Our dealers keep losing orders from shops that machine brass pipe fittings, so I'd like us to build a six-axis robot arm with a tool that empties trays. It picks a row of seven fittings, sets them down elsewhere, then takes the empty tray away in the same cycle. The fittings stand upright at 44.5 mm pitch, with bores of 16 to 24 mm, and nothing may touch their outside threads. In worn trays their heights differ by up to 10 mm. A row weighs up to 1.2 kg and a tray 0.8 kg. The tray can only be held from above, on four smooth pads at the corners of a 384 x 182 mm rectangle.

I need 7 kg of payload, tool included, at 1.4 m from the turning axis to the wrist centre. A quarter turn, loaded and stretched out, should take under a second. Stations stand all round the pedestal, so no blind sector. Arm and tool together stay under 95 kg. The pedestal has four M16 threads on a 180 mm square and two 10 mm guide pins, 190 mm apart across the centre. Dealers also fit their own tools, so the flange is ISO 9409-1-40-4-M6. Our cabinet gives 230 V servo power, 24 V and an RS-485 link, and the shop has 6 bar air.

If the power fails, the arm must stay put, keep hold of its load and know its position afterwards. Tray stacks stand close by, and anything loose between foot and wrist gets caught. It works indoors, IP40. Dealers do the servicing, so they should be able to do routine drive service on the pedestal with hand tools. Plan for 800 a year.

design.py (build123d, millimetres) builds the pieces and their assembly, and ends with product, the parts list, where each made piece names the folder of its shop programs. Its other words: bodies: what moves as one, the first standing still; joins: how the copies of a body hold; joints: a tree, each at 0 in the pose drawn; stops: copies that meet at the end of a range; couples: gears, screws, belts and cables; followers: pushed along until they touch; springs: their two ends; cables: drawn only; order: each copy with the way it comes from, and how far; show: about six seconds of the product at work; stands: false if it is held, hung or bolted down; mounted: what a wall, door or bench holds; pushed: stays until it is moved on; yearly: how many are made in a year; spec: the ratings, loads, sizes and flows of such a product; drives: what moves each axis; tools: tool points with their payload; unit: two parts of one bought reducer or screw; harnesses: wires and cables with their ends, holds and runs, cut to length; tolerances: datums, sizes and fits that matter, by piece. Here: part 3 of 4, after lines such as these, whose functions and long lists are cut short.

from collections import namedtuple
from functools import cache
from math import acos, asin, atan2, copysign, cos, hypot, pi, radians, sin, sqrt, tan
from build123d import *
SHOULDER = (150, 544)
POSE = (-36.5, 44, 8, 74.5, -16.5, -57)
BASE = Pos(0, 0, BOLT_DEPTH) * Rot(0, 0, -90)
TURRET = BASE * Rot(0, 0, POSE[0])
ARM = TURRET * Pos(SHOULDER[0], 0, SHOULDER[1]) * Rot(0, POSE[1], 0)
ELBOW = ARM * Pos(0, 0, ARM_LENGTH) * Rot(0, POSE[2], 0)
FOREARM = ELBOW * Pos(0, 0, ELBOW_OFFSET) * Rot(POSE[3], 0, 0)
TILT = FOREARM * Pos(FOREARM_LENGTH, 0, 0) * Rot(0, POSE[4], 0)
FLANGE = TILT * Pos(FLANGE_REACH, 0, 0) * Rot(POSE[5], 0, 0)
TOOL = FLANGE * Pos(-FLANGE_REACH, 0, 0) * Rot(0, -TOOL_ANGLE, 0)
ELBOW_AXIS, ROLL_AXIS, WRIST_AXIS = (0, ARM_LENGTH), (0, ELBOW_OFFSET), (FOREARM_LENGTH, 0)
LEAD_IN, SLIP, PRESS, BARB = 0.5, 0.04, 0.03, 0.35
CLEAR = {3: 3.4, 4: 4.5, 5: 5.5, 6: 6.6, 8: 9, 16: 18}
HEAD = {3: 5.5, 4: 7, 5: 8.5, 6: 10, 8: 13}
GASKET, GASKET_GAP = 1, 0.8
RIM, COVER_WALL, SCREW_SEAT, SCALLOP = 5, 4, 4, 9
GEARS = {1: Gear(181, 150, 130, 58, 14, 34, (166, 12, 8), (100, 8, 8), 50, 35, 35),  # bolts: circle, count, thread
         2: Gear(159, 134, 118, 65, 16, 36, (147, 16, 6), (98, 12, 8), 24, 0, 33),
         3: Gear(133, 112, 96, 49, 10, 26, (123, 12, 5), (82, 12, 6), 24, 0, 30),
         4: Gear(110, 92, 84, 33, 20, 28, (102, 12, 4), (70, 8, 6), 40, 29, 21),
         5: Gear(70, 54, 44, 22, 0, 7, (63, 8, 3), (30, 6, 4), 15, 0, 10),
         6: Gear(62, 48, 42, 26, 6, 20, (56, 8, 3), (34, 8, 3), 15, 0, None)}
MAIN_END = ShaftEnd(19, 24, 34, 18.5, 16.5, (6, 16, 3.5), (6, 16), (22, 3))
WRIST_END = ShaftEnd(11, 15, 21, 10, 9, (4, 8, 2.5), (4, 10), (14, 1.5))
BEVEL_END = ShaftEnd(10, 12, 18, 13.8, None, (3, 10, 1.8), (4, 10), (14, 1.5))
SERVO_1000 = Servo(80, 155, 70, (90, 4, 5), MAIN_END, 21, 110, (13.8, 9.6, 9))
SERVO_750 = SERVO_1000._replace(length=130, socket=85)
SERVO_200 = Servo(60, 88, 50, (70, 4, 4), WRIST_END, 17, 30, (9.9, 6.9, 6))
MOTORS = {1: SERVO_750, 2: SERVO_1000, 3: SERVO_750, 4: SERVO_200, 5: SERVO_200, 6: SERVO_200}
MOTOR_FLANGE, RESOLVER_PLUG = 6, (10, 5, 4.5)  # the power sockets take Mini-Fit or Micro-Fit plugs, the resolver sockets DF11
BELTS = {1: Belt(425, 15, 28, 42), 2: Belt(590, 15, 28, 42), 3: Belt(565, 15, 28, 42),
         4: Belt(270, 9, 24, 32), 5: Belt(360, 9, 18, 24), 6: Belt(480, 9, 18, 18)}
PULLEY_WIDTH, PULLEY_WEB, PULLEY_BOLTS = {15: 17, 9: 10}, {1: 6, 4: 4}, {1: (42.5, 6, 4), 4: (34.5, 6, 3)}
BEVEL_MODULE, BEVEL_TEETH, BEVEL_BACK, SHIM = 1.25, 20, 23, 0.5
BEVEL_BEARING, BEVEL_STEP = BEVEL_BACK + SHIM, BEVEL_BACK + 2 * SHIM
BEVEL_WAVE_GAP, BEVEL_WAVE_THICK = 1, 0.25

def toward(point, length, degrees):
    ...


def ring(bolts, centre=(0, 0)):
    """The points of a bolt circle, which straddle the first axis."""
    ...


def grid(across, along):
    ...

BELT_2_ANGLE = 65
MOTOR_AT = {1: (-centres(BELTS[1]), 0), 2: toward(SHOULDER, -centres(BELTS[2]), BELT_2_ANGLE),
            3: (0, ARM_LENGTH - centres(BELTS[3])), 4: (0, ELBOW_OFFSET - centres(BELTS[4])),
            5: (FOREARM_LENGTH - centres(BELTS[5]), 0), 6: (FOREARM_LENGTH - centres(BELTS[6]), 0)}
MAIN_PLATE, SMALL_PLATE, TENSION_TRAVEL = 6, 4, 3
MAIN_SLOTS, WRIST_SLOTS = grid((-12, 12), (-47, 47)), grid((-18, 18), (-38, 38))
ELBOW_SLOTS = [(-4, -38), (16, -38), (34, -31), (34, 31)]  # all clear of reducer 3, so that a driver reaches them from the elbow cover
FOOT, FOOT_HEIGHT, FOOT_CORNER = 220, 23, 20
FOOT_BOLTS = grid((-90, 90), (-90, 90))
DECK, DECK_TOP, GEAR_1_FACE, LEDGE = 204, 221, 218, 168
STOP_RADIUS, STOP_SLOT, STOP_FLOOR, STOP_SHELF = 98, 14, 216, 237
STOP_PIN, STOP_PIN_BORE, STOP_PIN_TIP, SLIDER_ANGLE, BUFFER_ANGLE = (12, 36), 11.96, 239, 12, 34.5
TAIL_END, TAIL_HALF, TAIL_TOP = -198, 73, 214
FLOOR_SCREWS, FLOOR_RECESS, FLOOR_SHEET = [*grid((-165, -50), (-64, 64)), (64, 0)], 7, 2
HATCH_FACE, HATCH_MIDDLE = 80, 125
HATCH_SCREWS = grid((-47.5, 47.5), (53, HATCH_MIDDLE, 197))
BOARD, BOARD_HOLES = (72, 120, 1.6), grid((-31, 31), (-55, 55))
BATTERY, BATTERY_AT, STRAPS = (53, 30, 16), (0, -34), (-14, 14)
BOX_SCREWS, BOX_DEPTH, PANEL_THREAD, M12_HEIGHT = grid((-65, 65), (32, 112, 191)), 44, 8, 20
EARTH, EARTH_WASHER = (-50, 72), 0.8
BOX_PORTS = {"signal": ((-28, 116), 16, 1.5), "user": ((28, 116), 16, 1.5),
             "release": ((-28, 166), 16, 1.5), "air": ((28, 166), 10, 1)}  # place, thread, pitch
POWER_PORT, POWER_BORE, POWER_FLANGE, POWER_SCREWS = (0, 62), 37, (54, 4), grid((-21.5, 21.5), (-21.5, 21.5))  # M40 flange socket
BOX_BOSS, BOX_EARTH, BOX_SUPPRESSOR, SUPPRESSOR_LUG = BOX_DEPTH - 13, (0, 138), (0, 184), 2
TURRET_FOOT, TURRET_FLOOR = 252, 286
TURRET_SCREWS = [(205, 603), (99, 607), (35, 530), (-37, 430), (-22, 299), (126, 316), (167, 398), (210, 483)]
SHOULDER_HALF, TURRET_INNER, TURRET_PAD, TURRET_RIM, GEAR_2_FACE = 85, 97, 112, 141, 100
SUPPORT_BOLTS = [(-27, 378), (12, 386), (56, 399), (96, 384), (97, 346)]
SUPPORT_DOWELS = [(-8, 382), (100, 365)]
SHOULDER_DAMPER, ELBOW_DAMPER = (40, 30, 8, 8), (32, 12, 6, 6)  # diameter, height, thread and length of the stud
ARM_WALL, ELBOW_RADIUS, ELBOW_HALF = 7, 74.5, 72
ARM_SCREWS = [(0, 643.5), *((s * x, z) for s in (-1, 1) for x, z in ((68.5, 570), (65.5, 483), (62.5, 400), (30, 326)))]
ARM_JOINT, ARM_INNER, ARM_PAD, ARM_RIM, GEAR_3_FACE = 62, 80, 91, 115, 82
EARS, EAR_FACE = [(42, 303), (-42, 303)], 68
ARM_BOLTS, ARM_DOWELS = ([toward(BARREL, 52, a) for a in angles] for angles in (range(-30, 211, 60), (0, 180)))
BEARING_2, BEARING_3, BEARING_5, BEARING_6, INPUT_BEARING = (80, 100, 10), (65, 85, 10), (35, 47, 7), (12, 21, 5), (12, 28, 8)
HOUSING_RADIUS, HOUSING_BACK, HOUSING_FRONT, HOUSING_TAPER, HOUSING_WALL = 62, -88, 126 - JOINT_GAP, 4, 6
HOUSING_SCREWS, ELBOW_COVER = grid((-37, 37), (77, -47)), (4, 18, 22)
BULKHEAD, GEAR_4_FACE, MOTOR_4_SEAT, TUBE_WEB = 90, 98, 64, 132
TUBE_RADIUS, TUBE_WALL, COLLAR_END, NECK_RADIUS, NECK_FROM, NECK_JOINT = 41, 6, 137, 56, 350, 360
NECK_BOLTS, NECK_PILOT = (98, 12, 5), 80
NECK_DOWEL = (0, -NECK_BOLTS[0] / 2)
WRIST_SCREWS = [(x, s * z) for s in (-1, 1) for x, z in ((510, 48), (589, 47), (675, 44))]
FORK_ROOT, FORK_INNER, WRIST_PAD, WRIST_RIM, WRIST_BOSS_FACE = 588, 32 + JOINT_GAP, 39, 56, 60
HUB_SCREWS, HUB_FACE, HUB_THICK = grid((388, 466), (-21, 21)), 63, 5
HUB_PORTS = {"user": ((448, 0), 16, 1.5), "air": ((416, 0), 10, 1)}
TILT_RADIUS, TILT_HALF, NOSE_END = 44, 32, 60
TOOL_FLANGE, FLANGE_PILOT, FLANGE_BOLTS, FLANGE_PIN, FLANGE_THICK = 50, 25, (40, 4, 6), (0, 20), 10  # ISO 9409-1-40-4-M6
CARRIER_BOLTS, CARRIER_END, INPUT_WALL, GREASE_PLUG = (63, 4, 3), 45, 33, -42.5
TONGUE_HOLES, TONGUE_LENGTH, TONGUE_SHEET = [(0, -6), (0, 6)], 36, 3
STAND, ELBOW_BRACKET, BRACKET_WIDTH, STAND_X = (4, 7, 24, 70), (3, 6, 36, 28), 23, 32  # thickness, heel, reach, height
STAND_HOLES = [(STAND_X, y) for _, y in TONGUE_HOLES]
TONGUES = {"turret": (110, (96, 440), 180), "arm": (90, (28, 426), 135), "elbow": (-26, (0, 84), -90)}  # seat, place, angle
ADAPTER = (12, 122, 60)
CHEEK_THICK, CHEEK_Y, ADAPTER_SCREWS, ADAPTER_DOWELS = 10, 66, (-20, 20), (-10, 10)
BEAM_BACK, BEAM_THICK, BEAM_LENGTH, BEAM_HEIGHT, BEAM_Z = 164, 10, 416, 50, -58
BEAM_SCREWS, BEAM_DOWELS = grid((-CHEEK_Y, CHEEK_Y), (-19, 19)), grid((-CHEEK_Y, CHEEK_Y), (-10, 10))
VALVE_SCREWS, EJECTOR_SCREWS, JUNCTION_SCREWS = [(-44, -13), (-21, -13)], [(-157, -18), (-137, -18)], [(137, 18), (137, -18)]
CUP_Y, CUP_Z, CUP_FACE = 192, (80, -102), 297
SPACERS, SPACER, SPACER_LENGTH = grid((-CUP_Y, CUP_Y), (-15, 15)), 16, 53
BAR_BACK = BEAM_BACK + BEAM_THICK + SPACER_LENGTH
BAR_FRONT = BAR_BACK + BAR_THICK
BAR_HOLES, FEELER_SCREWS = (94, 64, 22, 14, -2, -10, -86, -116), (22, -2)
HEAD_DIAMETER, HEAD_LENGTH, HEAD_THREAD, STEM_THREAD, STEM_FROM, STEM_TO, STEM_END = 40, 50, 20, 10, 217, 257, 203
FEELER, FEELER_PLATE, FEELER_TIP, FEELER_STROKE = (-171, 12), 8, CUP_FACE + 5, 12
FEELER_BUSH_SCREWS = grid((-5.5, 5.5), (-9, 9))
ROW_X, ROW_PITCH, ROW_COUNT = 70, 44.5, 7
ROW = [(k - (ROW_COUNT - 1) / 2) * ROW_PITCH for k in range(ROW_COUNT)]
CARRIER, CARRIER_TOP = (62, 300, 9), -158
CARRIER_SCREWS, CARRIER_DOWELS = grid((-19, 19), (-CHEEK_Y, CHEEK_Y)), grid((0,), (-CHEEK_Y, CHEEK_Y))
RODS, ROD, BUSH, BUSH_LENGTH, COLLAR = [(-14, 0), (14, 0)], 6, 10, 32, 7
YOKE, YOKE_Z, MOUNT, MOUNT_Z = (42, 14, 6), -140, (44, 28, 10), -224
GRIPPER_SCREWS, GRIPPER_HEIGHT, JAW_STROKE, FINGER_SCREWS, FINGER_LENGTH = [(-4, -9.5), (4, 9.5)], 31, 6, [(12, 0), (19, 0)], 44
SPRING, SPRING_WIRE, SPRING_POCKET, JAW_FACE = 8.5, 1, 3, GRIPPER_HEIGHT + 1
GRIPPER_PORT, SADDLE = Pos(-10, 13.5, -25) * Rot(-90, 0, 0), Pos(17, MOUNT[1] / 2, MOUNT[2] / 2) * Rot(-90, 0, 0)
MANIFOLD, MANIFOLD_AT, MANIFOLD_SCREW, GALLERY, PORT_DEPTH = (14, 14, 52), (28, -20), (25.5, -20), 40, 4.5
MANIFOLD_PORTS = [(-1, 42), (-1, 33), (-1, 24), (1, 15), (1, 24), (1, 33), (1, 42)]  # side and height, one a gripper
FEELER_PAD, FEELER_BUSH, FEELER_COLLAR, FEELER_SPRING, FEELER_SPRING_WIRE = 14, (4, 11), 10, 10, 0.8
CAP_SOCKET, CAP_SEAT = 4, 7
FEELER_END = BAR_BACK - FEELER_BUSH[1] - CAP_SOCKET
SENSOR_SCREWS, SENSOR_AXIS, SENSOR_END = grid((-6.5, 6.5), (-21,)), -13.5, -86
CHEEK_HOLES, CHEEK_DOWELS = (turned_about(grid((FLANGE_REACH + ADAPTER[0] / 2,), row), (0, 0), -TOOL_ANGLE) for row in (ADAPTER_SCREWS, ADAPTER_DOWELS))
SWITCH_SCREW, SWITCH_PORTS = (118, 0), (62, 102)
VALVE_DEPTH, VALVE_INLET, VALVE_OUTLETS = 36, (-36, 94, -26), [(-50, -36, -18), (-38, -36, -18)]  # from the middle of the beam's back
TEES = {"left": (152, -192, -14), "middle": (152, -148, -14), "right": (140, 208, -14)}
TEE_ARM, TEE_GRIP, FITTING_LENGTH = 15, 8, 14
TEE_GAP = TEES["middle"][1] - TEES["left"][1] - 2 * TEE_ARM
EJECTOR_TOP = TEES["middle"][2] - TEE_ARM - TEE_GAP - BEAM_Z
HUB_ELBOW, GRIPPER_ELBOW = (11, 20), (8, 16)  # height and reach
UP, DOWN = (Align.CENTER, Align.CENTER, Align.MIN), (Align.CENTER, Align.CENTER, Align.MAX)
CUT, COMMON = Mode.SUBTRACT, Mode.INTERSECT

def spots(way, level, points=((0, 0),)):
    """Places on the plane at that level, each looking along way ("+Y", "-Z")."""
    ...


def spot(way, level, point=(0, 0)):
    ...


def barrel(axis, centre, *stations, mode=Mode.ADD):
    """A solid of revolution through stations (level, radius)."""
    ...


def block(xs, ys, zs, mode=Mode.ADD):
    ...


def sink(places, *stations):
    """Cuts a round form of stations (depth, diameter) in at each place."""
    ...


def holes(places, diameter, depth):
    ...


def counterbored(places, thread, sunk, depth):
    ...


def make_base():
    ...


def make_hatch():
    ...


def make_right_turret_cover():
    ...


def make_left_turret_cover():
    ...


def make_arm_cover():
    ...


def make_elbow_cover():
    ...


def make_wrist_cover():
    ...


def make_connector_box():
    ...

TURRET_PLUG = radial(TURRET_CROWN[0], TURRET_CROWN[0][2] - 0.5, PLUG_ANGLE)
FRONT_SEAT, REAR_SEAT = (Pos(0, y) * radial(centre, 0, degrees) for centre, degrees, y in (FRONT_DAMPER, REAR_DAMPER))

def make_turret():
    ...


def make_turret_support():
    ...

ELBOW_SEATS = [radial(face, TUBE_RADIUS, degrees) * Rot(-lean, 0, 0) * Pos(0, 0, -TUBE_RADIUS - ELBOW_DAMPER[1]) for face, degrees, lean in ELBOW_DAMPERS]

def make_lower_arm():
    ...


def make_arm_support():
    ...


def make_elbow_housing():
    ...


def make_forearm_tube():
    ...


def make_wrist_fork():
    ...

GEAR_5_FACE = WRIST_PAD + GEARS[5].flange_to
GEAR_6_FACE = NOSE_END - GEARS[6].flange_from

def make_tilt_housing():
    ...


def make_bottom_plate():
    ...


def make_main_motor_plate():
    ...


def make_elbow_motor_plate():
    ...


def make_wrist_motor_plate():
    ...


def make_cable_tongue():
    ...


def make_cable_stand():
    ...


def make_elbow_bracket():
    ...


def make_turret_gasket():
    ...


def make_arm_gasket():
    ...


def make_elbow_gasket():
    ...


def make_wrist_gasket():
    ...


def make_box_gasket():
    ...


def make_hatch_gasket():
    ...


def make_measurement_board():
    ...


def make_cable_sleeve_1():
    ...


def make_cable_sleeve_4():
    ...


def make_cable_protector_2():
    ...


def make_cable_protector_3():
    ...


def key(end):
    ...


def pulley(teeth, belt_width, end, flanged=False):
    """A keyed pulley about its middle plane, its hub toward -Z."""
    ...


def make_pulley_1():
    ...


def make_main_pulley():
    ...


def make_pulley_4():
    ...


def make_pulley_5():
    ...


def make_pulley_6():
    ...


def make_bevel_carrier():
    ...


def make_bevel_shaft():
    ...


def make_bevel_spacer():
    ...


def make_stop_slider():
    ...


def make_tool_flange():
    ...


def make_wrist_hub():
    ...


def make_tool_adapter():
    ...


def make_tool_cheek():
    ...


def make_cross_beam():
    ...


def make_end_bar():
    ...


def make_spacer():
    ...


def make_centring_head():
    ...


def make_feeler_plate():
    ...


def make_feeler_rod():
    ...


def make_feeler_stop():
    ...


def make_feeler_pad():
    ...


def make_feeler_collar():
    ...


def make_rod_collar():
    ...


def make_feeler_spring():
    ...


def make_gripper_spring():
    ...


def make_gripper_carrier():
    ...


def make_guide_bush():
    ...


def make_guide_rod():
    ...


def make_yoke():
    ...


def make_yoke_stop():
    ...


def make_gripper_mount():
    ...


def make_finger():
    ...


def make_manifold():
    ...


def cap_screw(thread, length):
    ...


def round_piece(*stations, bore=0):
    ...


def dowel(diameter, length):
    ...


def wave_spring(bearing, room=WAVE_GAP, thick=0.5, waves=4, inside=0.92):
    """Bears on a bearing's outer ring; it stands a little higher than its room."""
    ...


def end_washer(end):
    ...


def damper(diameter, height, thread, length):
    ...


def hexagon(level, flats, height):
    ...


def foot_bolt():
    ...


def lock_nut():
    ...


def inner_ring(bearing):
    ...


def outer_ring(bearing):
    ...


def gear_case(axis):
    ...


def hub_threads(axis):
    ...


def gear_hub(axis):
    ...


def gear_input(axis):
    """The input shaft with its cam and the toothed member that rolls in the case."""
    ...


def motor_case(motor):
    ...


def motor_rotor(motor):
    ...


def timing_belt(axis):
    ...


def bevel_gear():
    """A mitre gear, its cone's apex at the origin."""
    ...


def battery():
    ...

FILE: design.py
def battery_strap():
    with BuildPart() as strap:
        for grow, mode in ((1, Mode.ADD), (0, CUT)):
            with BuildSketch(Plane.YZ) as loop:
                with Locations((0, (BATTERY[2] - BOARD[2]) / 2)):
                    Rectangle(BATTERY[1] + 2 * grow, BATTERY[2] + BOARD[2] + 2 * grow)
                fillet(loop.vertices().group_by(Axis.Y)[-1], 7 + grow)
            extrude(amount=1.7, both=True, mode=mode)
        block((-3, 3), (-3, 3), (BATTERY[2] + 0.5, BATTERY[2] + 4))
    return strap.part


def panel_part(thread, flats, diameter, height, mouth=0, passage=0):
    """A socket, button or union that is screwed into a panel at z = 0."""
    with BuildPart() as part:
        barrel("Z", (0, 0), (-PANEL_THREAD, thread / 2), (0, thread / 2), (0, diameter / 2), (height - 0.5, diameter / 2), (height, diameter / 2 - 0.5))
        hexagon(0, flats, 4)
        if mouth:
            holes(spots("+Z", height), mouth, 9)
        if passage:
            holes(spots("+Z", height), passage, height + PANEL_THREAD)
    return part.part


def m12_socket():
    return panel_part(16, 19, 15, M12_HEIGHT, mouth=12)


def power_socket():
    side, thick = POWER_FLANGE
    with BuildPart() as socket:
        with BuildSketch():
            RectangleRounded(side, side, 5)
        extrude(amount=thick)
        barrel("Z", (0, 0), (-PANEL_THREAD, POWER_BORE / 2 - 0.2), (0, POWER_BORE / 2 - 0.2), (0, 20), (31.5, 20), (32, 19.5))
        holes(spots("+Z", 32), 34, 9)
        holes(spots("+Z", thick, POWER_SCREWS), CLEAR[4], thick)
    return socket.part


def suppressor():
    with BuildPart() as unit:
        block((-6, 6), (-6, 5), (0, SUPPRESSOR_LUG))
        block((-7, 7), (-26, -6), (0, 9))
        Hole(CLEAR[4] / 2)
    return unit.part


def screw_plug():
    with BuildPart() as plug:
        barrel("Z", (0, 0), (-6, 4), (0, 4), (0, 10), (1.5, 10), (2, 9.5))
        with BuildSketch(Plane.XY.offset(2)):
            RegularPolygon(2, 6, major_radius=False)
        extrude(amount=-4, mode=CUT)
    return plug.part


def tool_plug():
    with BuildPart() as plug:
        barrel("Z", (0, 0), (-9, 6), (0, 6), (0, 8.5), (7, 8.5), (7, 7.5), (36, 7.5), (40, 6))
        hexagon(26, 15, 9)
    return plug.part


def fitting(hose):
    with BuildPart() as body:
        barrel("Z", (0, 0), (-4, 2.5), (0, 2.5), (0, hose / 2 + 1.8), (FITTING_LENGTH - 3, hose / 2 + 1.8), (FITTING_LENGTH - 3, hose / 2 + 1),
               (FITTING_LENGTH - 1.5, hose / 2 + 1), (FITTING_LENGTH - 1.5, hose / 2 + 2), (FITTING_LENGTH, hose / 2 + 2))
        sink(spots("+Z", FITTING_LENGTH), (0, hose), (TEE_GRIP, hose), (TEE_GRIP, 2.5), (FITTING_LENGTH + 4, 2.5))
    return body.part


def elbow_fitting(thread, depth, hose, height, reach):
    """Screwed in at z = 0; the hose leaves along +X at that height."""
    with BuildPart() as body:
        barrel("Z", (0, 0), (-depth, thread / 2), (0, thread / 2), (0, hose / 2 + 1.5), (height + hose / 2 + 1, hose / 2 + 1.5))
        hexagon(0, thread + 3, 3)
        barrel("X", (0, height), (-hose / 2 - 2, hose / 2 + 2), (reach, hose / 2 + 2))
        sink(spots("+X", reach, [(0, height)]), (0, hose), (TEE_GRIP, hose), (TEE_GRIP, hose - 1.4), (reach + 2, hose - 1.4))
        holes(spots("-Z", -depth), hose - 2, depth + height)
    return body.part


def tee():
    """Its run lies along Z, its branch along +X."""
    with BuildPart() as body:
        barrel("Z", (0, 0), (-TEE_ARM, 5.5), (-4, 5.5), (-3, 4.8), (3, 4.8), (4, 5.5), (TEE_ARM, 5.5))
        barrel("X", (0, 0), (0, 4.2), (6, 4.2), (7, 5.5), (TEE_ARM, 5.5))
        holes([spot("+Z", TEE_ARM), spot("-Z", -TEE_ARM), spot("+X", TEE_ARM)], 6, TEE_GRIP)
        Hole(2)
        holes(spots("+X", TEE_ARM), 3.8, TEE_ARM)
    return body.part


def vacuum_tube(gap):
    return round_piece((-TEE_GRIP, 3.01), (gap + TEE_GRIP, 3.01), bore=4)


def cup_stem():
    with BuildPart() as stem:
        barrel("Z", (0, 0), (STEM_END, 4.3), (STEM_FROM, 4.3), (STEM_FROM, STEM_THREAD / 2), (STEM_TO, STEM_THREAD / 2), (STEM_TO, 4),
               (CUP_FACE - 12, 4), (CUP_FACE - 12, 2.55), (CUP_FACE - 7, 2.55), (CUP_FACE - 7, 3.1), (CUP_FACE - 5, 2.4))
        hexagon(STEM_FROM - 7, 10, 6)
        sink(spots("-Z", STEM_END), (0, 6), (TEE_GRIP, 6), (TEE_GRIP, 3), (100, 3))
    return stem.part


def suction_cup(diameter):
    with BuildPart() as cup:
        barrel("Z", (0, 0), (-12, 5.5), (-9, 5.5), (-7.5, 6.5), (-6, 5), (-4.5, 5), (-0.6, diameter / 2), (0, diameter / 2))
        sink(spots("+Z", 0), (0, diameter - 1.5), (3.5, 6.2), (7, 6.2), (7, 5), (12, 5))
    return cup.part


def feeler_bush():
    with BuildPart() as bush:
        with BuildSketch():
            RectangleRounded(22, 30, 9)
        extrude(amount=FEELER_BUSH[0])
        Cylinder(5, FEELER_BUSH[1], align=DOWN)
        Hole((ROD + 0.06) / 2)
        holes(spots("-Z", 0, FEELER_BUSH_SCREWS), CLEAR[3], FEELER_BUSH[0])
    return bush.part


def proximity_switch():
    with BuildPart() as sensor:
        block((-10, 10), (-26, -16), (-FEELER_PLATE - 14, -FEELER_PLATE))
        barrel("Y", (0, SENSOR_AXIS), (SENSOR_END, 4), (-60, 4), (-60, 4.6), (-53, 4.6), (-53, 3.25), (-11, 3.25))
        holes(spots("+Z", -FEELER_PLATE, SENSOR_SCREWS), CLEAR[3], 14)
    return sensor.part


def beam_unit(xs, ys, depth, screws):
    """A unit on the back of the cross beam, with sunk screw holes."""
    with BuildPart() as unit:
        block(xs, ys, (-depth, 0))
        fillet(unit.edges().filter_by(Axis.Z), 2)
        counterbored(spots("-Z", -depth, screws), 3, depth - 6, depth)
    return unit.part


def junction_box():
    with BuildPart() as unit:
        add(beam_unit((105, 201), (-23, 23), 58, JUNCTION_SCREWS))
        block((CUP_Y - 8, 202), (-24, 24), (-7, 0), CUT)  # its end stands clear of the spacers' screws
    return unit.part


def valve_block():
    with BuildPart() as valve:
        add(beam_unit((-56, 56), (-22, 26), VALVE_DEPTH, VALVE_SCREWS))
        barrel("Y", VALVE_INLET[::2], (25, 6), (36, 6), (36, 3), (60, 3), (60, 7), (78, 7), (82, 5), (VALVE_INLET[1], 5))
        for x, y, z in VALVE_OUTLETS:
            barrel("Y", (x, z), (y, 4.5), (-21, 4.5))
    return valve.part


def ejector():
    x, y, _ = TEES["middle"]
    with BuildPart() as pump:
        add(beam_unit((y - 26, y + 26), (-23, 0), 20, EJECTOR_SCREWS))
        barrel("Y", (y, x - BEAM_BACK), (-1, 6), (EJECTOR_TOP, 6))
        holes(spots("+Y", EJECTOR_TOP, [(y, x - BEAM_BACK)]), 6, TEE_GRIP)
    return pump.part


def vacuum_switch():
    x, _, z = TEES["right"]
    foot = BEAM_Z + BEAM_HEIGHT / 2
    with BuildPart() as switch:
        block((100, 130), (58, 88), (foot, foot + 44))
        fillet(switch.edges().filter_by(Axis.Z), 3)
        block((129, x), (76, 86), (z - 4, z + 4))
        barrel("Y", (x, z), (SWITCH_PORTS[0], 6), (SWITCH_PORTS[1], 6))
        holes([spot("-Y", SWITCH_PORTS[0], (x, z)), spot("+Y", SWITCH_PORTS[1], (x, z))], 6, TEE_GRIP)
        holes(spots("+Y", SWITCH_PORTS[1], [(x, z)]), 4, 50)
        counterbored(spots("+Z", foot + 44, [(SWITCH_SCREW[0], CHEEK_Y)]), 4, 39, 44)
    return switch.part


def gripper_body():
    with BuildPart() as body:
        block((-20, 20), (-12.5, 12.5), (-14, 0))
        block((-32, 32), (-13.5, 13.5), (-GRIPPER_HEIGHT, -13))
        block((-33, 33), (-7, 7), (-25, -19), CUT)
        block((-33, 33), (-4, 4), (-GRIPPER_HEIGHT, -24), CUT)
        for side in (-1, 1):
            block((side * 4, side * (10 + JAW_STROKE)), (-3, 3), (-20, -12), CUT)
        holes(spots("+Z", 0, GRIPPER_SCREWS), 3, 8)
        holes([GRIPPER_PORT], 5, 6)
        for way, side in (("-Y", -1), ("+Y", 1)):  # sensor groove, and the two screws of the housing
            block((-1.5, 1.5), (side * 10, side * 14), (-17, 0), CUT)
            for place in spots(way, side * 12.5, grid((-10, 10), (-7,))):
                holes([place], HEAD[4] + 1, 4.2)
                add(place * Pos(0, 0, -4.2) * cap_screw(4, 2))
    return body.part


def hose_saddle():
    with BuildPart() as saddle:
        Box(10, MOUNT[2], 1, align=UP)
        Box(4, MOUNT[2] - 1, 4, align=UP)
        block((-3, 3), (-2.5, 2.5), (1, 2.8), CUT)
    return saddle.part


def gripper_jaw():
    with BuildPart() as jaw:
        block((2, 30), (-6.97, 6.97), (-24.97, -19.03))
        block((2, 30), (-3.9, 3.9), (-JAW_FACE, -24))
        block((4, 10), (-2.9, 2.9), (-20, -13))
        holes(spots("-Z", -JAW_FACE, FINGER_SCREWS), 3, 7)
    return jaw.part


# ---- Where the copies stand, and the body that each moves with
LINKS = ["base", "turret", "lower arm", "elbow", "forearm", "tilt", "flange"]
AXES = range(1, 7)
UNITS = range(1, ROW_COUNT + 1)
GEAR = {1: BASE * spot("+Z", GEAR_1_FACE), 2: TURRET * spot("+Y", -GEAR_2_FACE, SHOULDER), 3: ARM * spot("+Y", -GEAR_3_FACE, ELBOW_AXIS),
        4: ELBOW * spot("+X", GEAR_4_FACE, ROLL_AXIS), 5: FOREARM * spot("+Y", -GEAR_5_FACE, WRIST_AXIS), 6: TILT * spot("+X", GEAR_6_FACE)}
STILL = {k: (LINKS[k - 1], GEAR[k]) for k in AXES}
TURNING = {k: (LINKS[k], GEAR[k] * Rot(0, 0, POSE[k - 1])) for k in AXES}
CASE = {k: TURNING[k] if k < 5 else STILL[k] for k in AXES}
GEAR_HUB = {k: STILL[k] if k < 5 else TURNING[k] for k in AXES}
PLATE = {1: BASE * spot("+Z", LEDGE - MAIN_PLATE, MOTOR_AT[1]), 2: TURRET * spot("-Y", -TURRET_PAD, MOTOR_AT[2]) * Rot(0, 0, BELT_2_ANGLE),
         3: ARM * spot("-Y", -ARM_PAD, MOTOR_AT[3]) * Rot(0, 0, 90), 4: ELBOW * spot("+X", MOTOR_4_SEAT - SMALL_PLATE, MOTOR_AT[4]) * Rot(0, 0, 90),
         5: FOREARM * spot("-Y", -WRIST_PAD, MOTOR_AT[5]), 6: FOREARM * spot("+Y", WRIST_PAD, MOTOR_AT[6])}
MOTOR = {k: PLATE[k] * Rot(0, 0, sockets) for k, sockets in zip(AXES, (180, 180, 180, 0, 90, -90))}
MOTOR_LINK = {k: LINKS[min(k, 5) - 1] for k in AXES}
SMALL_PULLEY = {k: PLATE[k] * Pos(0, 0, MOTORS[k].pulley) for k in AXES}
CROSS_SHAFT, BEVEL_SEAT = TILT * spot("+Y", 0), FOREARM * spot("+Y", 0, WRIST_AXIS)
HALF_TOOTH = Rot(0, 0, 180 / BEVEL_TEETH)
INPUT = {k: GEAR[k] * (HALF_TOOTH if k == 6 else Pos()) for k in AXES}
LARGE_PULLEY = {k: (f"input {k}", GEAR[k] * spot("-Z", -GEARS[k].pulley)) for k in range(1, 6)}
LARGE_PULLEY[6] = ("bevel shaft", TILT * spot("+Y", WRIST_PAD + SERVO_200.pulley))
BEVELS = [("bevel shaft", CROSS_SHAFT), ("input 6", TILT * spot("+X", 0) * HALF_TOOTH)]

BACKWARD = Rot(0, 0, 180)
RIMS = {"box": [("base", BASE * spot("-X", TAIL_END) * BACKWARD)], "hatch": [("base", BASE * spot("+X", HATCH_FACE))],
        "turret": [("turret", TURRET * spot("-Y", -TURRET_RIM)), ("turret", TURRET * spot("+Y", TURRET_RIM))],
        "arm": [("lower arm", ARM * Rot(0, 0, a) * spot("-Y", -ARM_RIM)) for a in (0, 180)],
        "elbow": [("elbow", ELBOW * spot("-X", HOUSING_BACK) * BACKWARD)],
        "wrist": [("forearm", FOREARM * Rot(a, 0, 0) * spot("-Y", -WRIST_RIM)) for a in (0, 180)]}
SQUEEZED, CLOSED = Pos(0, 0, (GASKET_GAP - GASKET) / 2), Pos(0, 0, GASKET_GAP)
BOX_SEAT = RIMS["box"][0][1] * CLOSED
PANEL = {name: BOX_SEAT * Pos(*port[0], BOX_DEPTH) for name, port in {**BOX_PORTS, "power": [POWER_PORT]}.items()}
EARTHS = [("base", BASE * spot("-X", TAIL_END, EARTH)), ("base", BOX_SEAT * spot("-Z", BOX_BOSS, BOX_EARTH))]
SUPPRESSOR_SEAT = BOX_SEAT * spot("-Z", BOX_BOSS, BOX_SUPPRESSOR) * BACKWARD
HUB_TOP = {name: FOREARM * Pos(*port[0], HUB_FACE + HUB_THICK) for name, port in HUB_PORTS.items()}
BOARD_SEAT = BASE * spot("-X", HATCH_FACE + GASKET_GAP, (0, HATCH_MIDDLE)) * BACKWARD
BATTERY_SEAT = BOARD_SEAT * Pos(*BATTERY_AT, BOARD[2])
TONGUE = {link: (body, frame * spot(way, *TONGUES[link][:2]) * Rot(0, 0, -TONGUES[link][2]))
          for link, body, frame, way in (("turret", "turret", TURRET, "+Y"), ("arm", "lower arm", ARM, "+Y"), ("elbow", "elbow", ELBOW, "-X"))}

FACE = FLANGE * spot("+X", 0)

BEAM_SEAT, FEELER_SEAT = TOOL * spot("+X", BEAM_BACK, (0, BEAM_Z)), TOOL * spot("+X", BAR_BACK, FEELER)
CUPS = [TOOL * place for place in spots("+X", 0, [(-CUP_Y, CUP_Z[0]), (CUP_Y, CUP_Z[1]), (CUP_Y, CUP_Z[0]), (-CUP_Y, CUP_Z[1])])]
# The feeler meets the tray 5 mm before the cups do, and its collar has left the sensor when they seal.
FEELER_CAPS = [("feeler", TOOL * spot(way, x, FEELER)) for way, x in (("-X", FEELER_END + CAP_SOCKET), ("+X", FEELER_TIP - FEELER_PAD))]
ROW_SEAT = TOOL * Pos(ROW_X, 0, CARRIER_TOP)
MANIFOLD_SEAT = ROW_SEAT * Pos(*MANIFOLD_AT)
MANIFOLD_OUTLETS = [spot("+Y" if side > 0 else "-Y", side * MANIFOLD[1] / 2, (0, z)) for side, z in MANIFOLD_PORTS]
SLIDES = [(f"gripper {k}", TOOL * Pos(ROW_X, y, 0)) for k, y in zip(UNITS, ROW)]
GUIDES = [("flange", frame) for _, frame in SLIDES]
JAWS = [(f"jaw {k} {name}", frame * Pos(0, 0, MOUNT_Z) * Rot(0, 0, a)) for k, (_, frame) in zip(UNITS, SLIDES) for name, a in (("front", 0), ("rear", 180))]
TEE = {"left": TOOL * Pos(TEES["left"]) * Rot(0, 0, 90), "middle": TOOL * Pos(TEES["middle"]) * Rot(-90, 0, 90), "right": TOOL * Pos(TEES["right"]) * Rot(0, 0, -90)}


def on(body, frame, places=(Pos(),)):
    return [(body, frame * place) for place in places]


def each(hosts, places=(Pos(),)):
    return [copy for host in hosts for copy in on(*host, places)]


def rim_screws(hosts, points):
    return each(hosts, spots("+Z", GASKET_GAP + SCREW_SEAT, points))


def case_screws(k):
    return on(*CASE[k], spots("-Z", GEARS[k].flange_from, ring(GEARS[k].case_bolts)) if k < 6 else spots("+Z", GEARS[k].flange_to, ring(GEARS[k].case_bolts)))


def hub_screws(k, grip):
    return on(*GEAR_HUB[k], [place * Pos(0, 0, grip) for place in hub_threads(k)])


def motors(frames, *axes):
    return [(MOTOR_LINK[k], frames[k]) for k in axes]


def rotors(frames, *axes):
    return [(f"rotor {k}", frames[k]) for k in axes]


KEYED = {  # the shoulders of the keyed shaft ends
    "Main": (MAIN_END, each(rotors(SMALL_PULLEY, 1, 2, 3) + [LARGE_PULLEY[2], LARGE_PULLEY[3]], spots("+Z", -MAIN_END.middle))),
    "Wrist": (WRIST_END, each(rotors(SMALL_PULLEY, 4, 5, 6) + [LARGE_PULLEY[5], LARGE_PULLEY[6]], spots("+Z", -WRIST_END.middle))),
    "Bevel": (BEVEL_END, each(BEVELS, spots("-Z", BEVEL_STEP)))}

SCREWS = {  # ISO 4762: thread, length, copies
    "Gear 1 case screw": (8, 35, case_screws(1)), "Gear 1 hub screw": (8, 30, hub_screws(1, GEAR_1_FACE - DECK)),
    "Gear 2 case screw": (6, 30, case_screws(2)), "Gear 2 hub screw": (8, 25, hub_screws(2, TURRET_PAD - GEAR_2_FACE)),
    "Gear 3 case screw": (5, 25, case_screws(3)), "Gear 3 hub screw": (6, 20, hub_screws(3, ARM_PAD - GEAR_3_FACE)),
    "Gear 4 case screw": (4, 16, case_screws(4)), "Gear 4 hub screw": (6, 20, hub_screws(4, GEAR_4_FACE - BULKHEAD)),
    "Gear 5 case screw": (3, 12, case_screws(5)), "Gear 5 hub screw": (4, 12, hub_screws(5, 5)),
    "Gear 6 case screw": (3, 20, case_screws(6)), "Gear 6 hub screw": (3, 10, hub_screws(6, FLANGE_THICK - 5)),
    **{f"{size} end screw": (*end.screw, each(hosts, spots("+Z", end.length + end.washer[1]))) for size, (end, hosts) in KEYED.items()},
    **{f"Pulley {k} screw": (bolts[2], PULLEY_WEB[k] + 6, on(*LARGE_PULLEY[k], spots("+Z", PULLEY_WEB[k] / 2, ring(bolts)))) for k, bolts in PULLEY_BOLTS.items()},
    "Main motor screw": (5, 12, each(motors(PLATE, 1, 2, 3), spots("-Z", -MOTOR_FLANGE, ring(SERVO_750.bolts)))),
    "Wrist motor screw": (4, 10, each(motors(PLATE, 4, 5, 6), spots("-Z", -MOTOR_FLANGE, ring(SERVO_200.bolts)))),
    "Main plate screw": (5, 12, each(motors(PLATE, 1), spots("-Z", 0, MAIN_SLOTS)) + each(motors(PLATE, 2, 3), spots("+Z", MAIN_PLATE, MAIN_SLOTS))),
    "Wrist plate screw": (4, 10, each(motors(PLATE, 4), spots("-Z", 0, ELBOW_SLOTS)) + each(motors(PLATE, 5, 6), spots("+Z", SMALL_PLATE, WRIST_SLOTS))),
    "Turret support screw": (8, 20, on("turret", TURRET, spots("+Y", TURRET_INNER + 8, SUPPORT_BOLTS))),
    "Arm support screw": (6, 30, on("lower arm", ARM, spots("+Y", ARM_INNER + 2, ARM_BOLTS))),
    "Ear screw": (8, 16, on("lower arm", ARM, spots("+Y", EAR_FACE, EARS))),
    "Neck screw": (5, 20, on("forearm", FOREARM, spots("-X", NECK_FROM, ring(NECK_BOLTS)))),
    "Bevel carrier screw": (3, 10, on("forearm", BEVEL_SEAT, spots("+Z", WRIST_PAD + 4, ring(CARRIER_BOLTS)))),
    "Bottom plate screw": (4, 8, on("base", BASE, spots("-Z", FLOOR_RECESS - FLOOR_SHEET, FLOOR_SCREWS))),
    "Stand screw": (4, 6, on("base", BASE, spots("-Z", FLOOR_RECESS - FLOOR_SHEET, STAND_HOLES))),
    "Earth screw": (4, 8, each(EARTHS, spots("+Z", EARTH_WASHER))),
    "Socket screw": (4, 12, on("base", PANEL["power"], spots("+Z", POWER_FLANGE[1], POWER_SCREWS))),
    "Suppressor screw": (4, 8, on("base", SUPPRESSOR_SEAT, spots("+Z", SUPPRESSOR_LUG))),
    "Tongue screw": (4, 8, each(TONGUE.values(), spots("+Z", TONGUE_SHEET, TONGUE_HOLES))),
    "Board screw": (3, 8, on("base", BOARD_SEAT, spots("+Z", BOARD[2], BOARD_HOLES))),
    "Hatch screw": (4, 12, rim_screws(RIMS["hatch"], HATCH_SCREWS)),
    "Box screw": (4, 12, rim_screws(RIMS["box"], BOX_SCREWS)),
    "Turret cover screw": (4, 12, rim_screws(RIMS["turret"][:1], TURRET_SCREWS) + rim_screws(RIMS["turret"][1:], [(x, -z) for x, z in TURRET_SCREWS])),
    "Arm cover screw": (4, 12, rim_screws(RIMS["arm"], ARM_SCREWS)),
    "Elbow cover screw": (4, 12, rim_screws(RIMS["elbow"], HOUSING_SCREWS)),
    "Wrist cover screw": (4, 12, rim_screws(RIMS["wrist"], WRIST_SCREWS)),
    "Hub screw": (3, 10, on("forearm", FOREARM, spots("+Z", HUB_FACE + HUB_THICK, HUB_SCREWS))),
    "Flange screw": (6, 16, on("flange", FACE, spots("+Z", ADAPTER[0] - 4, ring(FLANGE_BOLTS)))),
    "Cheek screw": (6, 20, on("flange", TOOL, spots("-Y", -CHEEK_Y - CHEEK_THICK / 2, CHEEK_HOLES) + spots("+Y", CHEEK_Y + CHEEK_THICK / 2, CHEEK_HOLES))),
    "Beam screw": (5, 20, on("flange", BEAM_SEAT, spots("+Z", BEAM_THICK, BEAM_SCREWS))),
    "Spacer screw": (5, 20, on("flange", BEAM_SEAT, spots("-Z", 0, SPACERS) + spots("+Z", BAR_FRONT - BEAM_BACK, SPACERS))),
    "Unit screw": (3, 12, on("flange", BEAM_SEAT, spots("-Z", -6, VALVE_SCREWS + EJECTOR_SCREWS + JUNCTION_SCREWS))),
    "Switch screw": (4, 12, on("flange", TOOL, spots("+Z", BEAM_Z + BEAM_HEIGHT / 2 + 5, [(SWITCH_SCREW[0], CHEEK_Y)]))),
    "Feeler plate screw": (4, 16, on("flange", TOOL, spots("-X", BAR_BACK - FEELER_PLATE, grid((-CUP_Y,), FEELER_SCREWS)))),
    "Feeler bush screw": (3, 10, on("flange", FEELER_SEAT, spots("+Z", FEELER_BUSH[0], FEELER_BUSH_SCREWS))),
    "Feeler cap screw": (3, 8, each(FEELER_CAPS, spots("+Z", CAP_SEAT))),
    "Sensor screw": (3, 20, on("flange", FEELER_SEAT, spots("-Z", -FEELER_PLATE - 14, SENSOR_SCREWS))),
    "Carrier screw": (5, 20, on("flange", ROW_SEAT, spots("-Z", -CARRIER[2], CARRIER_SCREWS))),
    "Manifold screw": (3, 16, on("flange", ROW_SEAT, spots("-Z", -CARRIER[2], [MANIFOLD_SCREW]))),
    "Yoke screw": (3, 12, each(SLIDES, spots("+Z", YOKE_Z + YOKE[2], RODS))),
    "Gripper screw": (3, 12, each(SLIDES, spots("+Z", MOUNT_Z + MOUNT[2] - 4, GRIPPER_SCREWS))),
    "Finger screw": (3, 10, each(JAWS, spots("-Z", -JAW_FACE - 5, FINGER_SCREWS)))}

PLACES = {
    "Base": on("base", BASE), "Hatch": on("base", BASE), "Connector box": each(RIMS["box"], [CLOSED]),
    "Bottom plate": on("base", BASE * Pos(0, 0, FLOOR_RECESS - FLOOR_SHEET)), "Cable stand": on("base", BASE * Pos(STAND_X, 0, FLOOR_RECESS) * BACKWARD),
    "Earth washer": EARTHS, "Brake suppressor": on("base", SUPPRESSOR_SEAT), "Elbow bracket": [TONGUE["elbow"]],
    "Stop slider": on("stop slider", BASE * Pos(0, 0, STOP_FLOOR)), "Stop pin": on("turret", TURRET * Pos(-STOP_RADIUS, 0, STOP_PIN_TIP)),
    "Stop buffer": on("base", BASE, spots("+Z", STOP_FLOOR, [toward((0, 0), STOP_RADIUS, side * BUFFER_ANGLE) for side in (-1, 1)])),
    "Foot washer": on("base", BASE, spots("+Z", FOOT_HEIGHT, FOOT_BOLTS)), "Foot bolt": on("base", BASE, spots("+Z", FOOT_HEIGHT + 3, FOOT_BOLTS)),
    "Measurement board": on("base", BOARD_SEAT), "Battery": on("base", BATTERY_SEAT),
    "Battery strap": on("base", BATTERY_SEAT, [Pos(x, 0) for x in STRAPS]),
    "Power socket": on("base", PANEL["power"]), "Brake release button": on("base", PANEL["release"]), "Air union": on("base", PANEL["air"]),
    "Signal socket": on("base", PANEL["signal"]), "M12 socket": [("base", PANEL["user"]), ("forearm", HUB_TOP["user"])],
    "Turret": on("turret", TURRET), "Turret support": on("turret", TURRET), "Turret plug": on("turret", TURRET * TURRET_PLUG),
    "Right turret cover": each(RIMS["turret"][:1], [CLOSED]), "Left turret cover": each(RIMS["turret"][1:], [CLOSED]),
    "Turret gasket": on("turret", TURRET, [spot("-Y", y) * SQUEEZED for y in (-TURRET_RIM, TURRET_RIM + GASKET_GAP)]),
    **{f"{name.capitalize()} gasket": each(RIMS[name], [SQUEEZED]) for name in ("box", "hatch", "arm", "elbow", "wrist")},
    **{f"{name.capitalize()} cover": each(RIMS[name], [CLOSED]) for name in ("arm", "elbow", "wrist")},
    "Lower arm": on("lower arm", ARM), "Arm support": on("lower arm", ARM),
    "Shoulder damper": [("turret", TURRET * FRONT_SEAT), ("lower arm", ARM * REAR_SEAT)], "Elbow damper": on("lower arm", ARM, ELBOW_SEATS),
    "Support dowel": on("turret", TURRET, spots("+Y", TURRET_INNER - 8.5, SUPPORT_DOWELS)) + on("lower arm", ARM, spots("+Y", ARM_JOINT - 8, ARM_DOWELS)),
    "Elbow housing": on("elbow", ELBOW), "Forearm tube": on("forearm", FOREARM), "Wrist fork": on("forearm", FOREARM),
    "Wrist hub": on("forearm", FOREARM * Pos(0, 0, HUB_FACE)), "Hub elbow": on("forearm", HUB_TOP["air"]),
    "Tool plug": on("forearm", HUB_TOP["user"] * Pos(0, 0, M12_HEIGHT)),
    "Neck dowel": on("forearm", FOREARM * spot("+X", NECK_JOINT - 6, NECK_DOWEL)),
    "Tilt housing": on("tilt", TILT), "Grease plug": on("tilt", TILT * spot("-Z", GREASE_PLUG)), "Tool flange": on("flange", FACE),
    "Cable sleeve 1": on("turret", TURRET * spot("-Z", TURRET_FLOOR)), "Cable sleeve 4": on("forearm", FOREARM * spot("-X", TUBE_WEB + 7)),
    "Cable protector 2": on("lower arm", ARM * spot("+Y", SHOULDER_HALF + 3 + BEARING_2[2])),
    "Cable protector 3": on("elbow", ELBOW * spot("+Y", ELBOW_HALF + 3 + BEARING_3[2])), "Cable tongue": [TONGUE["turret"], TONGUE["arm"]],
    "Bearing 2 inner ring": on("lower arm", ARM * spot("+Y", SHOULDER_HALF + 3)), "Bearing 2 outer ring": on("turret", ARM * spot("+Y", SHOULDER_HALF + 3)),
    "Bearing 3 inner ring": on("elbow", ELBOW * spot("+Y", ELBOW_HALF + 3)), "Bearing 3 outer ring": on("lower arm", ELBOW * spot("+Y", ELBOW_HALF + 3)),
    "Bearing 5 inner ring": on("forearm", TILT * spot("-Y", TILT_HALF)), "Bearing 5 outer ring": on("tilt", TILT * spot("-Y", TILT_HALF)),
    "Bearing 6 inner ring": on("bevel shaft", CROSS_SHAFT, [spot("+Z", BEVEL_BEARING), spot("-Z", CARRIER_END)]),
    "Bearing 6 outer ring": on("forearm", BEVEL_SEAT, [spot("+Z", BEVEL_BEARING), spot("-Z", CARRIER_END)]),
    "Bearing 6 input inner ring": on("input 6", TILT * spot("+X", BEVEL_BEARING)), "Bearing 6 input outer ring": on("tilt", TILT * spot("+X", BEVEL_BEARING)),
    "Wave spring 2": on("turret", ARM * spot("+Y", SHOULDER_HALF + 3 + BEARING_2[2])),
    "Wave spring 3": on("lower arm", ELBOW * spot("+Y", ELBOW_HALF + 3 + BEARING_3[2])), "Wave spring 5": on("tilt", TILT * spot("-Y", TILT_HALF - BEARING_5[2])),
    "Wave spring 6": on("forearm", BEVEL_SEAT * spot("-Z", CARRIER_END - BEARING_6[2])),
    "Bevel spacer": on("bevel shaft", CROSS_SHAFT), "Bevel shim": each(BEVELS, spots("+Z", BEVEL_BACK)),
    "Bevel carrier": on("forearm", BEVEL_SEAT), "Bevel shaft": on("bevel shaft", CROSS_SHAFT), "Bevel gear": BEVELS,
    **{f"Gear {k} case": [CASE[k]] for k in AXES}, **{f"Gear {k} hub": [GEAR_HUB[k]] for k in AXES},
    **{f"Gear {k} input": on(f"input {k}", INPUT[k]) for k in AXES}, **{f"Belt {k}": motors(SMALL_PULLEY, k) for k in AXES},
    "Motor 750 W": motors(MOTOR, 1, 3), "Motor 1 kW": motors(MOTOR, 2), "Motor 200 W": motors(MOTOR, 4, 5, 6),
    "Rotor 750 W": rotors(PLATE, 1, 3), "Rotor 1 kW": rotors(PLATE, 2), "Rotor 200 W": rotors(PLATE, 4, 5, 6),
    "Main motor plate": motors(PLATE, 1, 2, 3), "Elbow motor plate": motors(PLATE, 4), "Wrist motor plate": motors(PLATE, 5, 6),
    "Main motor pulley": rotors(SMALL_PULLEY, 1, 2, 3), "Elbow motor pulley": rotors(SMALL_PULLEY, 4), "Wrist motor pulley": rotors(SMALL_PULLEY, 5, 6),
    "Main pulley": [LARGE_PULLEY[2], LARGE_PULLEY[3]], **{f"Pulley {k}": [LARGE_PULLEY[k]] for k in (1, 4, 5, 6)},
    **{f"{size} key": hosts for size, (_, hosts) in KEYED.items()},
    **{f"{size} end washer": each(hosts, spots("+Z", end.length)) for size, (end, hosts) in KEYED.items()},
    "Cheek dowel": on("flange", TOOL, spots("-Y", 8 - ADAPTER[1] / 2, CHEEK_DOWELS) + spots("+Y", ADAPTER[1] / 2 - 8, CHEEK_DOWELS)),
    "Carrier dowel": on("flange", ROW_SEAT, spots("-Z", 8, CARRIER_DOWELS)), "Hose saddle": each(SLIDES, [Pos(0, 0, MOUNT_Z) * SADDLE]),
    "Tool adapter": on("flange", FACE), "Flange dowel": on("flange", FACE * Pos(*FLANGE_PIN, -6)),
    "Tool cheek": on("flange", TOOL, [Pos(0, -CHEEK_Y), Pos(0, CHEEK_Y)]), "Cross beam": on("flange", BEAM_SEAT),
    "Beam dowel": on("flange", BEAM_SEAT, spots("+Z", -8, BEAM_DOWELS)), "Spacer": on("flange", BEAM_SEAT, spots("+Z", BEAM_THICK, SPACERS)),
    "End bar": on("flange", TOOL, spots("+X", BAR_BACK, grid((-CUP_Y, CUP_Y), (0,)))), "Cup stem": on("flange", Pos(), CUPS),
    "Stem nut": on("flange", Pos(), [cup * spot("-Z", BAR_BACK) for cup in CUPS] + [cup * Pos(0, 0, BAR_FRONT + z) for z in (0, 12) for cup in CUPS[2:]]),
    "Centring head": on("flange", Pos(), [cup * Pos(0, 0, BAR_FRONT) for cup in CUPS[:2]]),
    "Suction cup": on("flange", Pos(), [cup * Pos(0, 0, CUP_FACE) for cup in CUPS]),
    "Valve block": on("flange", BEAM_SEAT), "Ejector": on("flange", BEAM_SEAT), "Junction box": on("flange", BEAM_SEAT),
    "Vacuum switch": on("flange", TOOL), "Tee": on("flange", Pos(), TEE.values()),
    "Short vacuum tube": on("flange", TEE["middle"], [spot("+X", TEE_ARM), spot("-Z", -TEE_ARM)]),
    "Long vacuum tube": on("flange", TEE["right"] * spot("+X", TEE_ARM)),
    "Feeler plate": on("flange", FEELER_SEAT), "Feeler bush": on("flange", FEELER_SEAT), "Proximity switch": on("flange", FEELER_SEAT),
    "Feeler rod": on("feeler", TOOL * spot("+X", FEELER_END, FEELER)), "Feeler collar": FEELER_CAPS[:1],
    "Feeler pad": FEELER_CAPS[1:], "Feeler spring": on("flange", FEELER_SEAT * Pos(0, 0, FEELER_BUSH[0])),
    "Feeler stop": on("feeler", TOOL * spot("-X", FEELER_TIP - FEELER_PAD, FEELER)), "Spring guide": each(SLIDES, spots("+Z", MOUNT_Z)),
    "Gripper carrier": on("flange", ROW_SEAT), "Manifold": on("flange", MANIFOLD_SEAT),
    "Manifold fitting": on("flange", MANIFOLD_SEAT, [*MANIFOLD_OUTLETS, spot("+Z", MANIFOLD[2])]),
    "Guide bush": each(GUIDES, spots("+Z", CARRIER_TOP, RODS)), "Gripper spring": each(GUIDES, spots("+Z", MOUNT_Z + MOUNT[2] - SPRING_POCKET)),
    "Guide rod": each(SLIDES, spots("+Z", MOUNT_Z, RODS)), "Rod collar": each(SLIDES, spots("+Z", MOUNT_Z + MOUNT[2], RODS)),
    "Yoke": each(SLIDES, spots("+Z", YOKE_Z)), "Yoke stop": each(SLIDES, spots("+Z", YOKE_Z)),
    "Gripper mount": each(SLIDES, spots("+Z", MOUNT_Z)), "Gripper": each(SLIDES, spots("+Z", MOUNT_Z)),
    "Gripper elbow": each(SLIDES, [Pos(0, 0, MOUNT_Z) * GRIPPER_PORT]), "Gripper jaw": JAWS, "Finger": each(JAWS, spots("-Z", -JAW_FACE)),
    **{name: screw[2] for name, screw in SCREWS.items()}}


def copies(name, piece=None):
    piece = piece or cap_screw(*SCREWS[name][:2])
    return [place * piece for _, place in PLACES[name]]


if __name__ == "__main__":
    assembly = Compound(children=[
        *copies("Base", make_base()),  # Base
        *copies("Hatch", make_hatch()),  # Hatch
        *copies("Right turret cover", make_right_turret_cover()),  # Right turret cover
        *copies("Left turret cover", make_left_turret_cover()),  # Left turret cover
        *copies("Arm cover", make_arm_cover()),  # Arm cover
        *copies("Elbow cover", make_elbow_cover()),  # Elbow cover
        *copies("Wrist cover", make_wrist_cover()),  # Wrist cover
        *copies("Connector box", make_connector_box()),  # Connector box
        *copies("Turret", make_turret()),  # Turret
        *copies("Turret support", make_turret_support()),  # Turret support
        *copies("Lower arm", make_lower_arm()),  # Lower arm
        *copies("Arm support", make_arm_support()),  # Arm support
        *copies("Elbow housing", make_elbow_housing()),  # Elbow housing
        *copies("Forearm tube", make_forearm_tube()),  # Forearm tube
        *copies("Wrist fork", make_wrist_fork()),  # Wrist fork
        *copies("Tilt housing", make_tilt_housing()),  # Tilt housing
        *copies("Bottom plate", make_bottom_plate()),  # Bottom plate
        *copies("Main motor plate", make_main_motor_plate()),  # Main motor plate
        *copies("Elbow motor plate", make_elbow_motor_plate()),  # Elbow motor plate
        *copies("Wrist motor plate", make_wrist_motor_plate()),  # Wrist motor plate
        *copies("Cable tongue", make_cable_tongue()),  # Cable tongue
        *copies("Cable stand", make_cable_stand()),  # Cable stand
        *copies("Elbow bracket", make_elbow_bracket()),  # Elbow bracket
        *copies("Turret gasket", make_turret_gasket()),  # Turret gasket
        *copies("Arm gasket", make_arm_gasket()),  # Arm gasket
        *copies("Elbow gasket", make_elbow_gasket()),  # Elbow gasket
        *copies("Wrist gasket", make_wrist_gasket()),  # Wrist gasket
        *copies("Box gasket", make_box_gasket()),  # Box gasket
        *copies("Hatch gasket", make_hatch_gasket()),  # Hatch gasket
        *copies("Measurement board", make_measurement_board()),  # Measurement board
        *copies("Cable sleeve 1", make_cable_sleeve_1()),  # Cable sleeve 1
        *copies("Cable sleeve 4", make_cable_sleeve_4()),  # Cable sleeve 4
        *copies("Cable protector 2", make_cable_protector_2()),  # Cable protector 2
        *copies("Cable protector 3", make_cable_protector_3()),  # Cable protector 3
        *copies("Pulley 1", make_pulley_1()),  # Pulley 1
        *copies("Main pulley", make_main_pulley()),  # Main pulley
        *copies("Pulley 4", make_pulley_4()),  # Pulley 4
        *copies("Pulley 5", make_pulley_5()),  # Pulley 5
        *copies("Pulley 6", make_pulley_6()),  # Pulley 6
        *copies("Bevel carrier", make_bevel_carrier()),  # Bevel carrier
        *copies("Bevel shaft", make_bevel_shaft()),  # Bevel shaft
        *copies("Bevel spacer", make_bevel_spacer()),  # Bevel spacer
        *copies("Stop slider", make_stop_slider()),  # Stop slider
        *copies("Tool flange", make_tool_flange()),  # Tool flange
        *copies("Wrist hub", make_wrist_hub()),  # Wrist hub
        *copies("Tool adapter", make_tool_adapter()),  # Tool adapter
        *copies("Tool cheek", make_tool_cheek()),  # Tool cheek
        *copies("Cross beam", make_cross_beam()),  # Cross beam
        *copies("End bar", make_end_bar()),  # End bar
        *copies("Spacer", make_spacer()),  # Spacer
        *copies("Centring head", make_centring_head()),  # Centring head
        *copies("Feeler plate", make_feeler_plate()),  # Feeler plate
        *copies("Feeler rod", make_feeler_rod()),  # Feeler rod
        *copies("Feeler stop", make_feeler_stop()),  # Feeler stop
        *copies("Feeler pad", make_feeler_pad()),  # Feeler pad
        *copies("Feeler collar", make_feeler_collar()),  # Feeler collar
        *copies("Rod collar", make_rod_collar()),  # Rod collar
        *copies("Feeler spring", make_feeler_spring()),  # Feeler spring
        *copies("Gripper spring", make_gripper_spring()),  # Gripper spring
        *copies("Gripper carrier", make_gripper_carrier()),  # Gripper carrier
        *copies("Guide bush", make_guide_bush()),  # Guide bush
        *copies("Guide rod", make_guide_rod()),  # Guide rod
        *copies("Yoke", make_yoke()),  # Yoke
        *copies("Yoke stop", make_yoke_stop()),  # Yoke stop
        *copies("Gripper mount", make_gripper_mount()),  # Gripper mount
        *copies("Finger", make_finger()),  # Finger
        *copies("Manifold", make_manifold()),  # Manifold
        *copies("Gear 1 case", gear_case(1)),  # Gear 1 case
        *copies("Gear 1 hub", gear_hub(1)),  # Gear 1 hub
        *copies("Gear 1 input", gear_input(1)),  # Gear 1 input
        *copies("Belt 1", timing_belt(1)),  # Belt 1
        *copies("Gear 2 case", gear_case(2)),  # Gear 2 case
        *copies("Gear 2 hub", gear_hub(2)),  # Gear 2 hub
        *copies("Gear 2 input", gear_input(2)),  # Gear 2 input
        *copies("Belt 2", timing_belt(2)),  # Belt 2
        *copies("Gear 3 case", gear_case(3)),  # Gear 3 case
        *copies("Gear 3 hub", gear_hub(3)),  # Gear 3 hub
        *copies("Gear 3 input", gear_input(3)),  # Gear 3 input
        *copies("Belt 3", timing_belt(3)),  # Belt 3
        *copies("Gear 4 case", gear_case(4)),  # Gear 4 case
        *copies("Gear 4 hub", gear_hub(4)),  # Gear 4 hub
        *copies("Gear 4 input", gear_input(4)),  # Gear 4 input
        *copies("Belt 4", timing_belt(4)),  # Belt 4
        *copies("Gear 5 case", gear_case(5)),  # Gear 5 case
        *copies("Gear 5 hub", gear_hub(5)),  # Gear 5 hub
        *copies("Gear 5 input", gear_input(5)),  # Gear 5 input
        *copies("Belt 5", timing_belt(5)),  # Belt 5
        *copies("Gear 6 case", gear_case(6)),  # Gear 6 case
        *copies("Gear 6 hub", gear_hub(6)),  # Gear 6 hub
        *copies("Gear 6 input", gear_input(6)),  # Gear 6 input
        *copies("Belt 6", timing_belt(6)),  # Belt 6
        *copies("Motor 750 W", motor_case(SERVO_750)),  # Motor 750 W
        *copies("Rotor 750 W", motor_rotor(SERVO_750)),  # Rotor 750 W
        *copies("Motor 1 kW", motor_case(SERVO_1000)),  # Motor 1 kW
        *copies("Rotor 1 kW", motor_rotor(SERVO_1000)),  # Rotor 1 kW
        *copies("Motor 200 W", motor_case(SERVO_200)),  # Motor 200 W
        *copies("Rotor 200 W", motor_rotor(SERVO_200)),  # Rotor 200 W
        *copies("Bearing 2 inner ring", inner_ring(BEARING_2)),  # Bearing 2 inner ring
        *copies("Bearing 2 outer ring", outer_ring(BEARING_2)),  # Bearing 2 outer ring
        *copies("Bearing 3 inner ring", inner_ring(BEARING_3)),  # Bearing 3 inner ring
        *copies("Bearing 3 outer ring", outer_ring(BEARING_3)),  # Bearing 3 outer ring
        *copies("Bearing 5 inner ring", inner_ring(BEARING_5)),  # Bearing 5 inner ring
        *copies("Bearing 5 outer ring", outer_ring(BEARING_5)),  # Bearing 5 outer ring
        *copies("Bearing 6 inner ring", inner_ring(BEARING_6)),  # Bearing 6 inner ring
        *copies("Bearing 6 outer ring", outer_ring(BEARING_6)),  # Bearing 6 outer ring
        *copies("Bearing 6 input inner ring", inner_ring(INPUT_BEARING)),  # Bearing 6 input inner ring
        *copies("Bearing 6 input outer ring", outer_ring(INPUT_BEARING)),  # Bearing 6 input outer ring
        *copies("Wave spring 2", wave_spring(BEARING_2)),  # Wave spring 2
        *copies("Wave spring 3", wave_spring(BEARING_3)),  # Wave spring 3
        *copies("Wave spring 5", wave_spring(BEARING_5)),  # Wave spring 5
        *copies("Wave spring 6", wave_spring(BEARING_6, BEVEL_WAVE_GAP, BEVEL_WAVE_THICK, waves=3, inside=0.8)),  # Wave spring 6
        *copies("Main motor pulley", pulley(BELTS[1].small, BELTS[1].width, MAIN_END, flanged=True)),  # Main motor pulley
        *copies("Elbow motor pulley", pulley(BELTS[4].small, BELTS[4].width, WRIST_END, flanged=True)),  # Elbow motor pulley
        *copies("Wrist motor pulley", pulley(BELTS[5].small, BELTS[5].width, WRIST_END, flanged=True)),  # Wrist motor pulley
        *copies("Bevel gear", bevel_gear()),  # Bevel gear
        *copies("Bevel shim", round_piece((0, 7), (SHIM, 7), bore=BEVEL_END.seat + 0.1)),  # Bevel shim
        *copies("Main key", key(MAIN_END)),  # Main key
        *copies("Main end washer", end_washer(MAIN_END)),  # Main end washer
        *copies("Wrist key", key(WRIST_END)),  # Wrist key
        *copies("Wrist end washer", end_washer(WRIST_END)),  # Wrist end washer
        *copies("Bevel key", key(BEVEL_END)),  # Bevel key
        *copies("Bevel end washer", end_washer(BEVEL_END)),  # Bevel end washer
        *copies("Stop pin", dowel(*STOP_PIN)),  # Stop pin
        *copies("Stop buffer", dowel(STOP_SLOT - SLIP, STOP_SHELF - STOP_FLOOR - 1)),  # Stop buffer
        *copies("Spring guide", dowel(ROD, 40)),  # Spring guide
        *copies("Earth washer", round_piece((0, 4), (EARTH_WASHER, 4), bore=4.3)),  # Earth washer
        *copies("Support dowel", dowel(6, 16)),  # Support dowel
        *copies("Flange dowel", dowel(6, 12)),  # Flange dowel
        *copies("Beam dowel", dowel(4, 16)),  # Beam dowel
        *copies("Cheek dowel", dowel(4, 16)),  # Cheek dowel
        *copies("Carrier dowel", dowel(4, 16)),  # Carrier dowel
        *copies("Neck dowel", dowel(4, 12)),  # Neck dowel
        *copies("Foot bolt", foot_bolt()),  # Foot bolt
        *copies("Foot washer", round_piece((0, 15), (3, 15), bore=17)),  # Foot washer
        *copies("Battery", battery()),  # Battery
        *copies("Battery strap", battery_strap()),  # Battery strap
        *copies("Power socket", power_socket()),  # Power socket
        *copies("Brake suppressor", suppressor()),  # Brake suppressor
        *copies("M12 socket", m12_socket()),  # M12 socket
        *copies("Signal socket", m12_socket()),  # Signal socket

        *copies("Brake release button", panel_part(16, 19, 18, 14, mouth=15)),  # Brake release button
        *copies("Air union", panel_part(10, 14, 12, 18, mouth=6, passage=4)),  # Air union
        *copies("Tool plug", tool_plug()),  # Tool plug
        *copies("Hub elbow", elbow_fitting(10, PANEL_THREAD, 6, *HUB_ELBOW)),  # Hub elbow
        *copies("Gripper elbow", elbow_fitting(5, 4, 4, *GRIPPER_ELBOW)),  # Gripper elbow
        *copies("Turret plug", screw_plug()),  # Turret plug
        *copies("Grease plug", screw_plug()),  # Grease plug
        *copies("Shoulder damper", damper(*SHOULDER_DAMPER)),  # Shoulder damper
        *copies("Elbow damper", damper(*ELBOW_DAMPER)),  # Elbow damper
        *copies("Cup stem", cup_stem()),  # Cup stem
        *copies("Stem nut", lock_nut()),  # Stem nut
        *copies("Suction cup", suction_cup(25)),  # Suction cup
        *copies("Valve block", valve_block()),  # Valve block
        *copies("Ejector", ejector()),  # Ejector
        *copies("Junction box", junction_box()),  # Junction box
        *copies("Vacuum switch", vacuum_switch()),  # Vacuum switch
        *copies("Tee", tee()),  # Tee
        *copies("Short vacuum tube", vacuum_tube(TEE_GAP)),  # Short vacuum tube
        *copies("Long vacuum tube", vacuum_tube(TEES["right"][1] - TEE_ARM - SWITCH_PORTS[1])),  # Long vacuum tube
        *copies("Feeler bush", feeler_bush()),  # Feeler bush
        *copies("Proximity switch", proximity_switch()),  # Proximity switch
        *copies("Manifold fitting", fitting(4)),  # Manifold fitting
        *copies("Gripper", gripper_body()),  # Gripper
        *copies("Gripper jaw", gripper_jaw()),  # Gripper jaw
        *copies("Hose saddle", hose_saddle()),  # Hose saddle
        *copies("Gear 1 case screw"),  # Gear 1 case screw
        *copies("Gear 1 hub screw"),  # Gear 1 hub screw
        *copies("Gear 2 case screw"),  # Gear 2 case screw
        *copies("Gear 2 hub screw"),  # Gear 2 hub screw
        *copies("Gear 3 case screw"),  # Gear 3 case screw
        *copies("Gear 3 hub screw"),  # Gear 3 hub screw
        *copies("Gear 4 case screw"),  # Gear 4 case screw
        *copies("Gear 4 hub screw"),  # Gear 4 hub screw
        *copies("Gear 5 case screw"),  # Gear 5 case screw
        *copies("Gear 5 hub screw"),  # Gear 5 hub screw
        *copies("Gear 6 case screw"),  # Gear 6 case screw
        *copies("Gear 6 hub screw"),  # Gear 6 hub screw
        *copies("Main end screw"),  # Main end screw
        *copies("Wrist end screw"),  # Wrist end screw
        *copies("Bevel end screw"),  # Bevel end screw
        *copies("Pulley 1 screw"),  # Pulley 1 screw
        *copies("Pulley 4 screw"),  # Pulley 4 screw
        *copies("Main motor screw"),  # Main motor screw
        *copies("Wrist motor screw"),  # Wrist motor screw
        *copies("Main plate screw"),  # Main plate screw
        *copies("Wrist plate screw"),  # Wrist plate screw
        *copies("Turret support screw"),  # Turret support screw
